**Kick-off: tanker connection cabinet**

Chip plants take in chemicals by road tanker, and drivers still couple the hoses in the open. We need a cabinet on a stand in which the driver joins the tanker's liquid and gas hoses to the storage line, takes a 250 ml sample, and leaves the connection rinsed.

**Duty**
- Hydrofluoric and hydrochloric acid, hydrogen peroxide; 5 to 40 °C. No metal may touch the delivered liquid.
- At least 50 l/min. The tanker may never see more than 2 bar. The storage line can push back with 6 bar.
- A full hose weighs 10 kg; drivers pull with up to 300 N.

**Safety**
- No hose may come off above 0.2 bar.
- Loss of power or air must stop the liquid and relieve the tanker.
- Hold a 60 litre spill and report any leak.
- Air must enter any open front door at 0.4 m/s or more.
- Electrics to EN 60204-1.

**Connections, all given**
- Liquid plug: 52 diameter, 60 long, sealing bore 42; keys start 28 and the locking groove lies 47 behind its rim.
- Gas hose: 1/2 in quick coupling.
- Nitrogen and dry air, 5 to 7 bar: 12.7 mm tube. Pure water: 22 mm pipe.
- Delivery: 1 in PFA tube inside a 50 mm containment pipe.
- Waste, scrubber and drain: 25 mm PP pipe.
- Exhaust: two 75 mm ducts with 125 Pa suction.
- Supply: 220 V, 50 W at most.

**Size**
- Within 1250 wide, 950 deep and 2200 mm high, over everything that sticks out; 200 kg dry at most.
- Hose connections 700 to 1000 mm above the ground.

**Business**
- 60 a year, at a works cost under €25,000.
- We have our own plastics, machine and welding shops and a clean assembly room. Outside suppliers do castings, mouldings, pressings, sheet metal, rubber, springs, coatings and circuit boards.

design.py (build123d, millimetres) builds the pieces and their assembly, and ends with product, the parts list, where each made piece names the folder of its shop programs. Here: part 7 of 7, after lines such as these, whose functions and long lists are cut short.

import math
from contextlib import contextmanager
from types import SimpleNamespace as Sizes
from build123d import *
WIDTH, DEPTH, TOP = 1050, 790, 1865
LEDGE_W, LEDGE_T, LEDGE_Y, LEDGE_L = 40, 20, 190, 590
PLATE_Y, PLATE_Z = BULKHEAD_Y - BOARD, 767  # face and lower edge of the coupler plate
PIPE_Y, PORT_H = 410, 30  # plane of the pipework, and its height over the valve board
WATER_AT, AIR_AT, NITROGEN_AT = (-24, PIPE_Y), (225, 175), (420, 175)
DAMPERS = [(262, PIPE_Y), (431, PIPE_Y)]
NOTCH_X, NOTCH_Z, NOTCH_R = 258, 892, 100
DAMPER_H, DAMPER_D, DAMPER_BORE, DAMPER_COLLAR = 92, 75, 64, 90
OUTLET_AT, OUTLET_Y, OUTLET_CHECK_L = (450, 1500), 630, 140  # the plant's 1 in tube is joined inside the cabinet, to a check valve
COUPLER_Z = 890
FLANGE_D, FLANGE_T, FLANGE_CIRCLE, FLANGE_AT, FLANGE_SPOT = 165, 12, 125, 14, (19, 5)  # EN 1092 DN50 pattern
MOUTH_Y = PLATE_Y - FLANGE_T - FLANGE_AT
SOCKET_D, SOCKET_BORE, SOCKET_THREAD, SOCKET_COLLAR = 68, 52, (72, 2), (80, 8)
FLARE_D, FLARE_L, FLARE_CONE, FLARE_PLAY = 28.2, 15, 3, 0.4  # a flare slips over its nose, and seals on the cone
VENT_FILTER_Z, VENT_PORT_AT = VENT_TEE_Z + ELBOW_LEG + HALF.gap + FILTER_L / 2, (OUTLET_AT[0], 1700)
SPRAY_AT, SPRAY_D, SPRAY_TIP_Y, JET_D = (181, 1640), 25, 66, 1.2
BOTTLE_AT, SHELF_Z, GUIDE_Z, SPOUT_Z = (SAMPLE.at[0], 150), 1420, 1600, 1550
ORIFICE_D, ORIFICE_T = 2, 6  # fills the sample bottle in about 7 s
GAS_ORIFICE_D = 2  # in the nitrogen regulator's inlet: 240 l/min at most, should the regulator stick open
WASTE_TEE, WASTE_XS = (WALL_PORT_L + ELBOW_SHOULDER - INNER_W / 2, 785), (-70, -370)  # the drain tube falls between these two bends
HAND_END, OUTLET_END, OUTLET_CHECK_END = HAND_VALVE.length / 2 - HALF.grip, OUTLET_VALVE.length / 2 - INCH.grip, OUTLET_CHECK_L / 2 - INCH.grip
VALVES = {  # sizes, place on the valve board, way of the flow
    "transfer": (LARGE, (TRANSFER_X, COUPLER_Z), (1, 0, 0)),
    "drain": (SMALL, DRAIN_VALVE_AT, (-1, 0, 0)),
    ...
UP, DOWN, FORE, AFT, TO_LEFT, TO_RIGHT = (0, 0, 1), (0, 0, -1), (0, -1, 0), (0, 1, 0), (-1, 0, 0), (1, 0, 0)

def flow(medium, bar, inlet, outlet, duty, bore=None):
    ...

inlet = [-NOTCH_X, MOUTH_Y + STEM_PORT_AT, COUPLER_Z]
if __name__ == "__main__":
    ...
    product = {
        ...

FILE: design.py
        "spec": {
            "size": [WIDTH + 2 * LEDGE_W, None, None],
            "grams": 160000,
            "volts": 220, "watts": 25, "bar": 7, "range_c": [5, 40],
            "wetted": ["Socket body-1", "Socket tail-1", "Socket stem-1", "Valve sleeve-1", "Manifold-1", "Transfer body-1", "Transfer bellows-1", "Transfer barrel-1",
                       "Transfer link tube-1", "Transfer tube-1", "Riser tube-1", "Outlet valve body-1", "Outlet check valve-1", "Sample orifice-1", "Sample tube-1", "Drain tube-1",
                       "Line relief valve-1", "Nitrogen socket-1", "Tanker tube-1", "Cross block-2", "Tanker relief valve-1", "Vent filter-1", "Vent tube-1", "Wall port-1", "Wall port-2",
                       "Wall port-3", "Outlet relief valve-1", "Outlet relief tube-1", "Tanker relief tube-1", "Bypass valve-1", "Bottle hood-1",
                       *[f"Valve {part}-{list(VALVES).index(duty)}" for duty in ("drain", "sample", "vent") for part in ("body", "bellows", "barrel")]],
            "meets": ["HF", "HCl", "H2O2"],
            "mates": [
                ["Coupler flange-1", f"PCD {FLANGE_CIRCLE}"],
                ["Socket body-1", f"keyed plug {SOCKET_BORE}"],  # on the tanker's hose: 60 long, sealing bore 42, ball groove 47 and keys 28 behind its rim
                ["Outlet check valve-1", "1 in PFA flare"],
                ["Containment socket-1", "DN40 socket"],
                *[[f"Wall port-{k}", "DN20 fusion socket"] for k in (1, 2, 3)],
                *[[f"Roof union-{k + 1}", "quick coupling 12.7", [*at, TOP + 30], UP] for k, at in enumerate((AIR_AT, NITROGEN_AT))],
                ["Water plate-1", "JIS 16A socket"],
                ["Sump valve body-1", "DN20 fusion socket"],
                ["Downpipe-1", "DN20 fusion spigot"],
                *[[f"Damper body-{k + 1}", f"duct welding socket {DAMPER_D}"] for k in range(len(DAMPERS))],
            ],
            "loads": [{"on": "Socket body-1", "newtons": 300, "way": FORE, "at": [-NOTCH_X, MOUTH_Y, COUPLER_Z]}, {"in": "Manifold-1", "bar": 7}, {"in": "Transfer body-1", "bar": 7}],
            "flows": [
                flow("acid", 1.7, inlet, [OUTLET_AT[0], OUTLET_Y + OUTLET_CHECK_END + FLARE_L, OUTLET_AT[1]], "transfer"),
                flow("acid", 1.7, inlet, [*BOTTLE_AT, SPOUT_Z + 3], "sample", ORIFICE_D),
                flow("nitrogen", 1.7, [*NITROGEN_AT, TOP + 25], [NOTCH_X, PLATE_Y - 40, COUPLER_Z], "pressurising", GAS_ORIFICE_D),
                flow("acid", 1.7, inlet, [-WIDTH / 2, PIPE_Y, WASTE_TEE[1]], "drain"),
                flow("nitrogen", 1.7, [NOTCH_X, PLATE_Y - 40, COUPLER_Z], [VENT_PORT_AT[0], DEPTH, VENT_PORT_AT[1]], "vent"),
                flow("water", 2, [*WATER_AT, TOP + 5], [SPRAY_AT[0], SPRAY_TIP_Y + 20, SPRAY_AT[1]], "spray"),
            ],
        },
    }
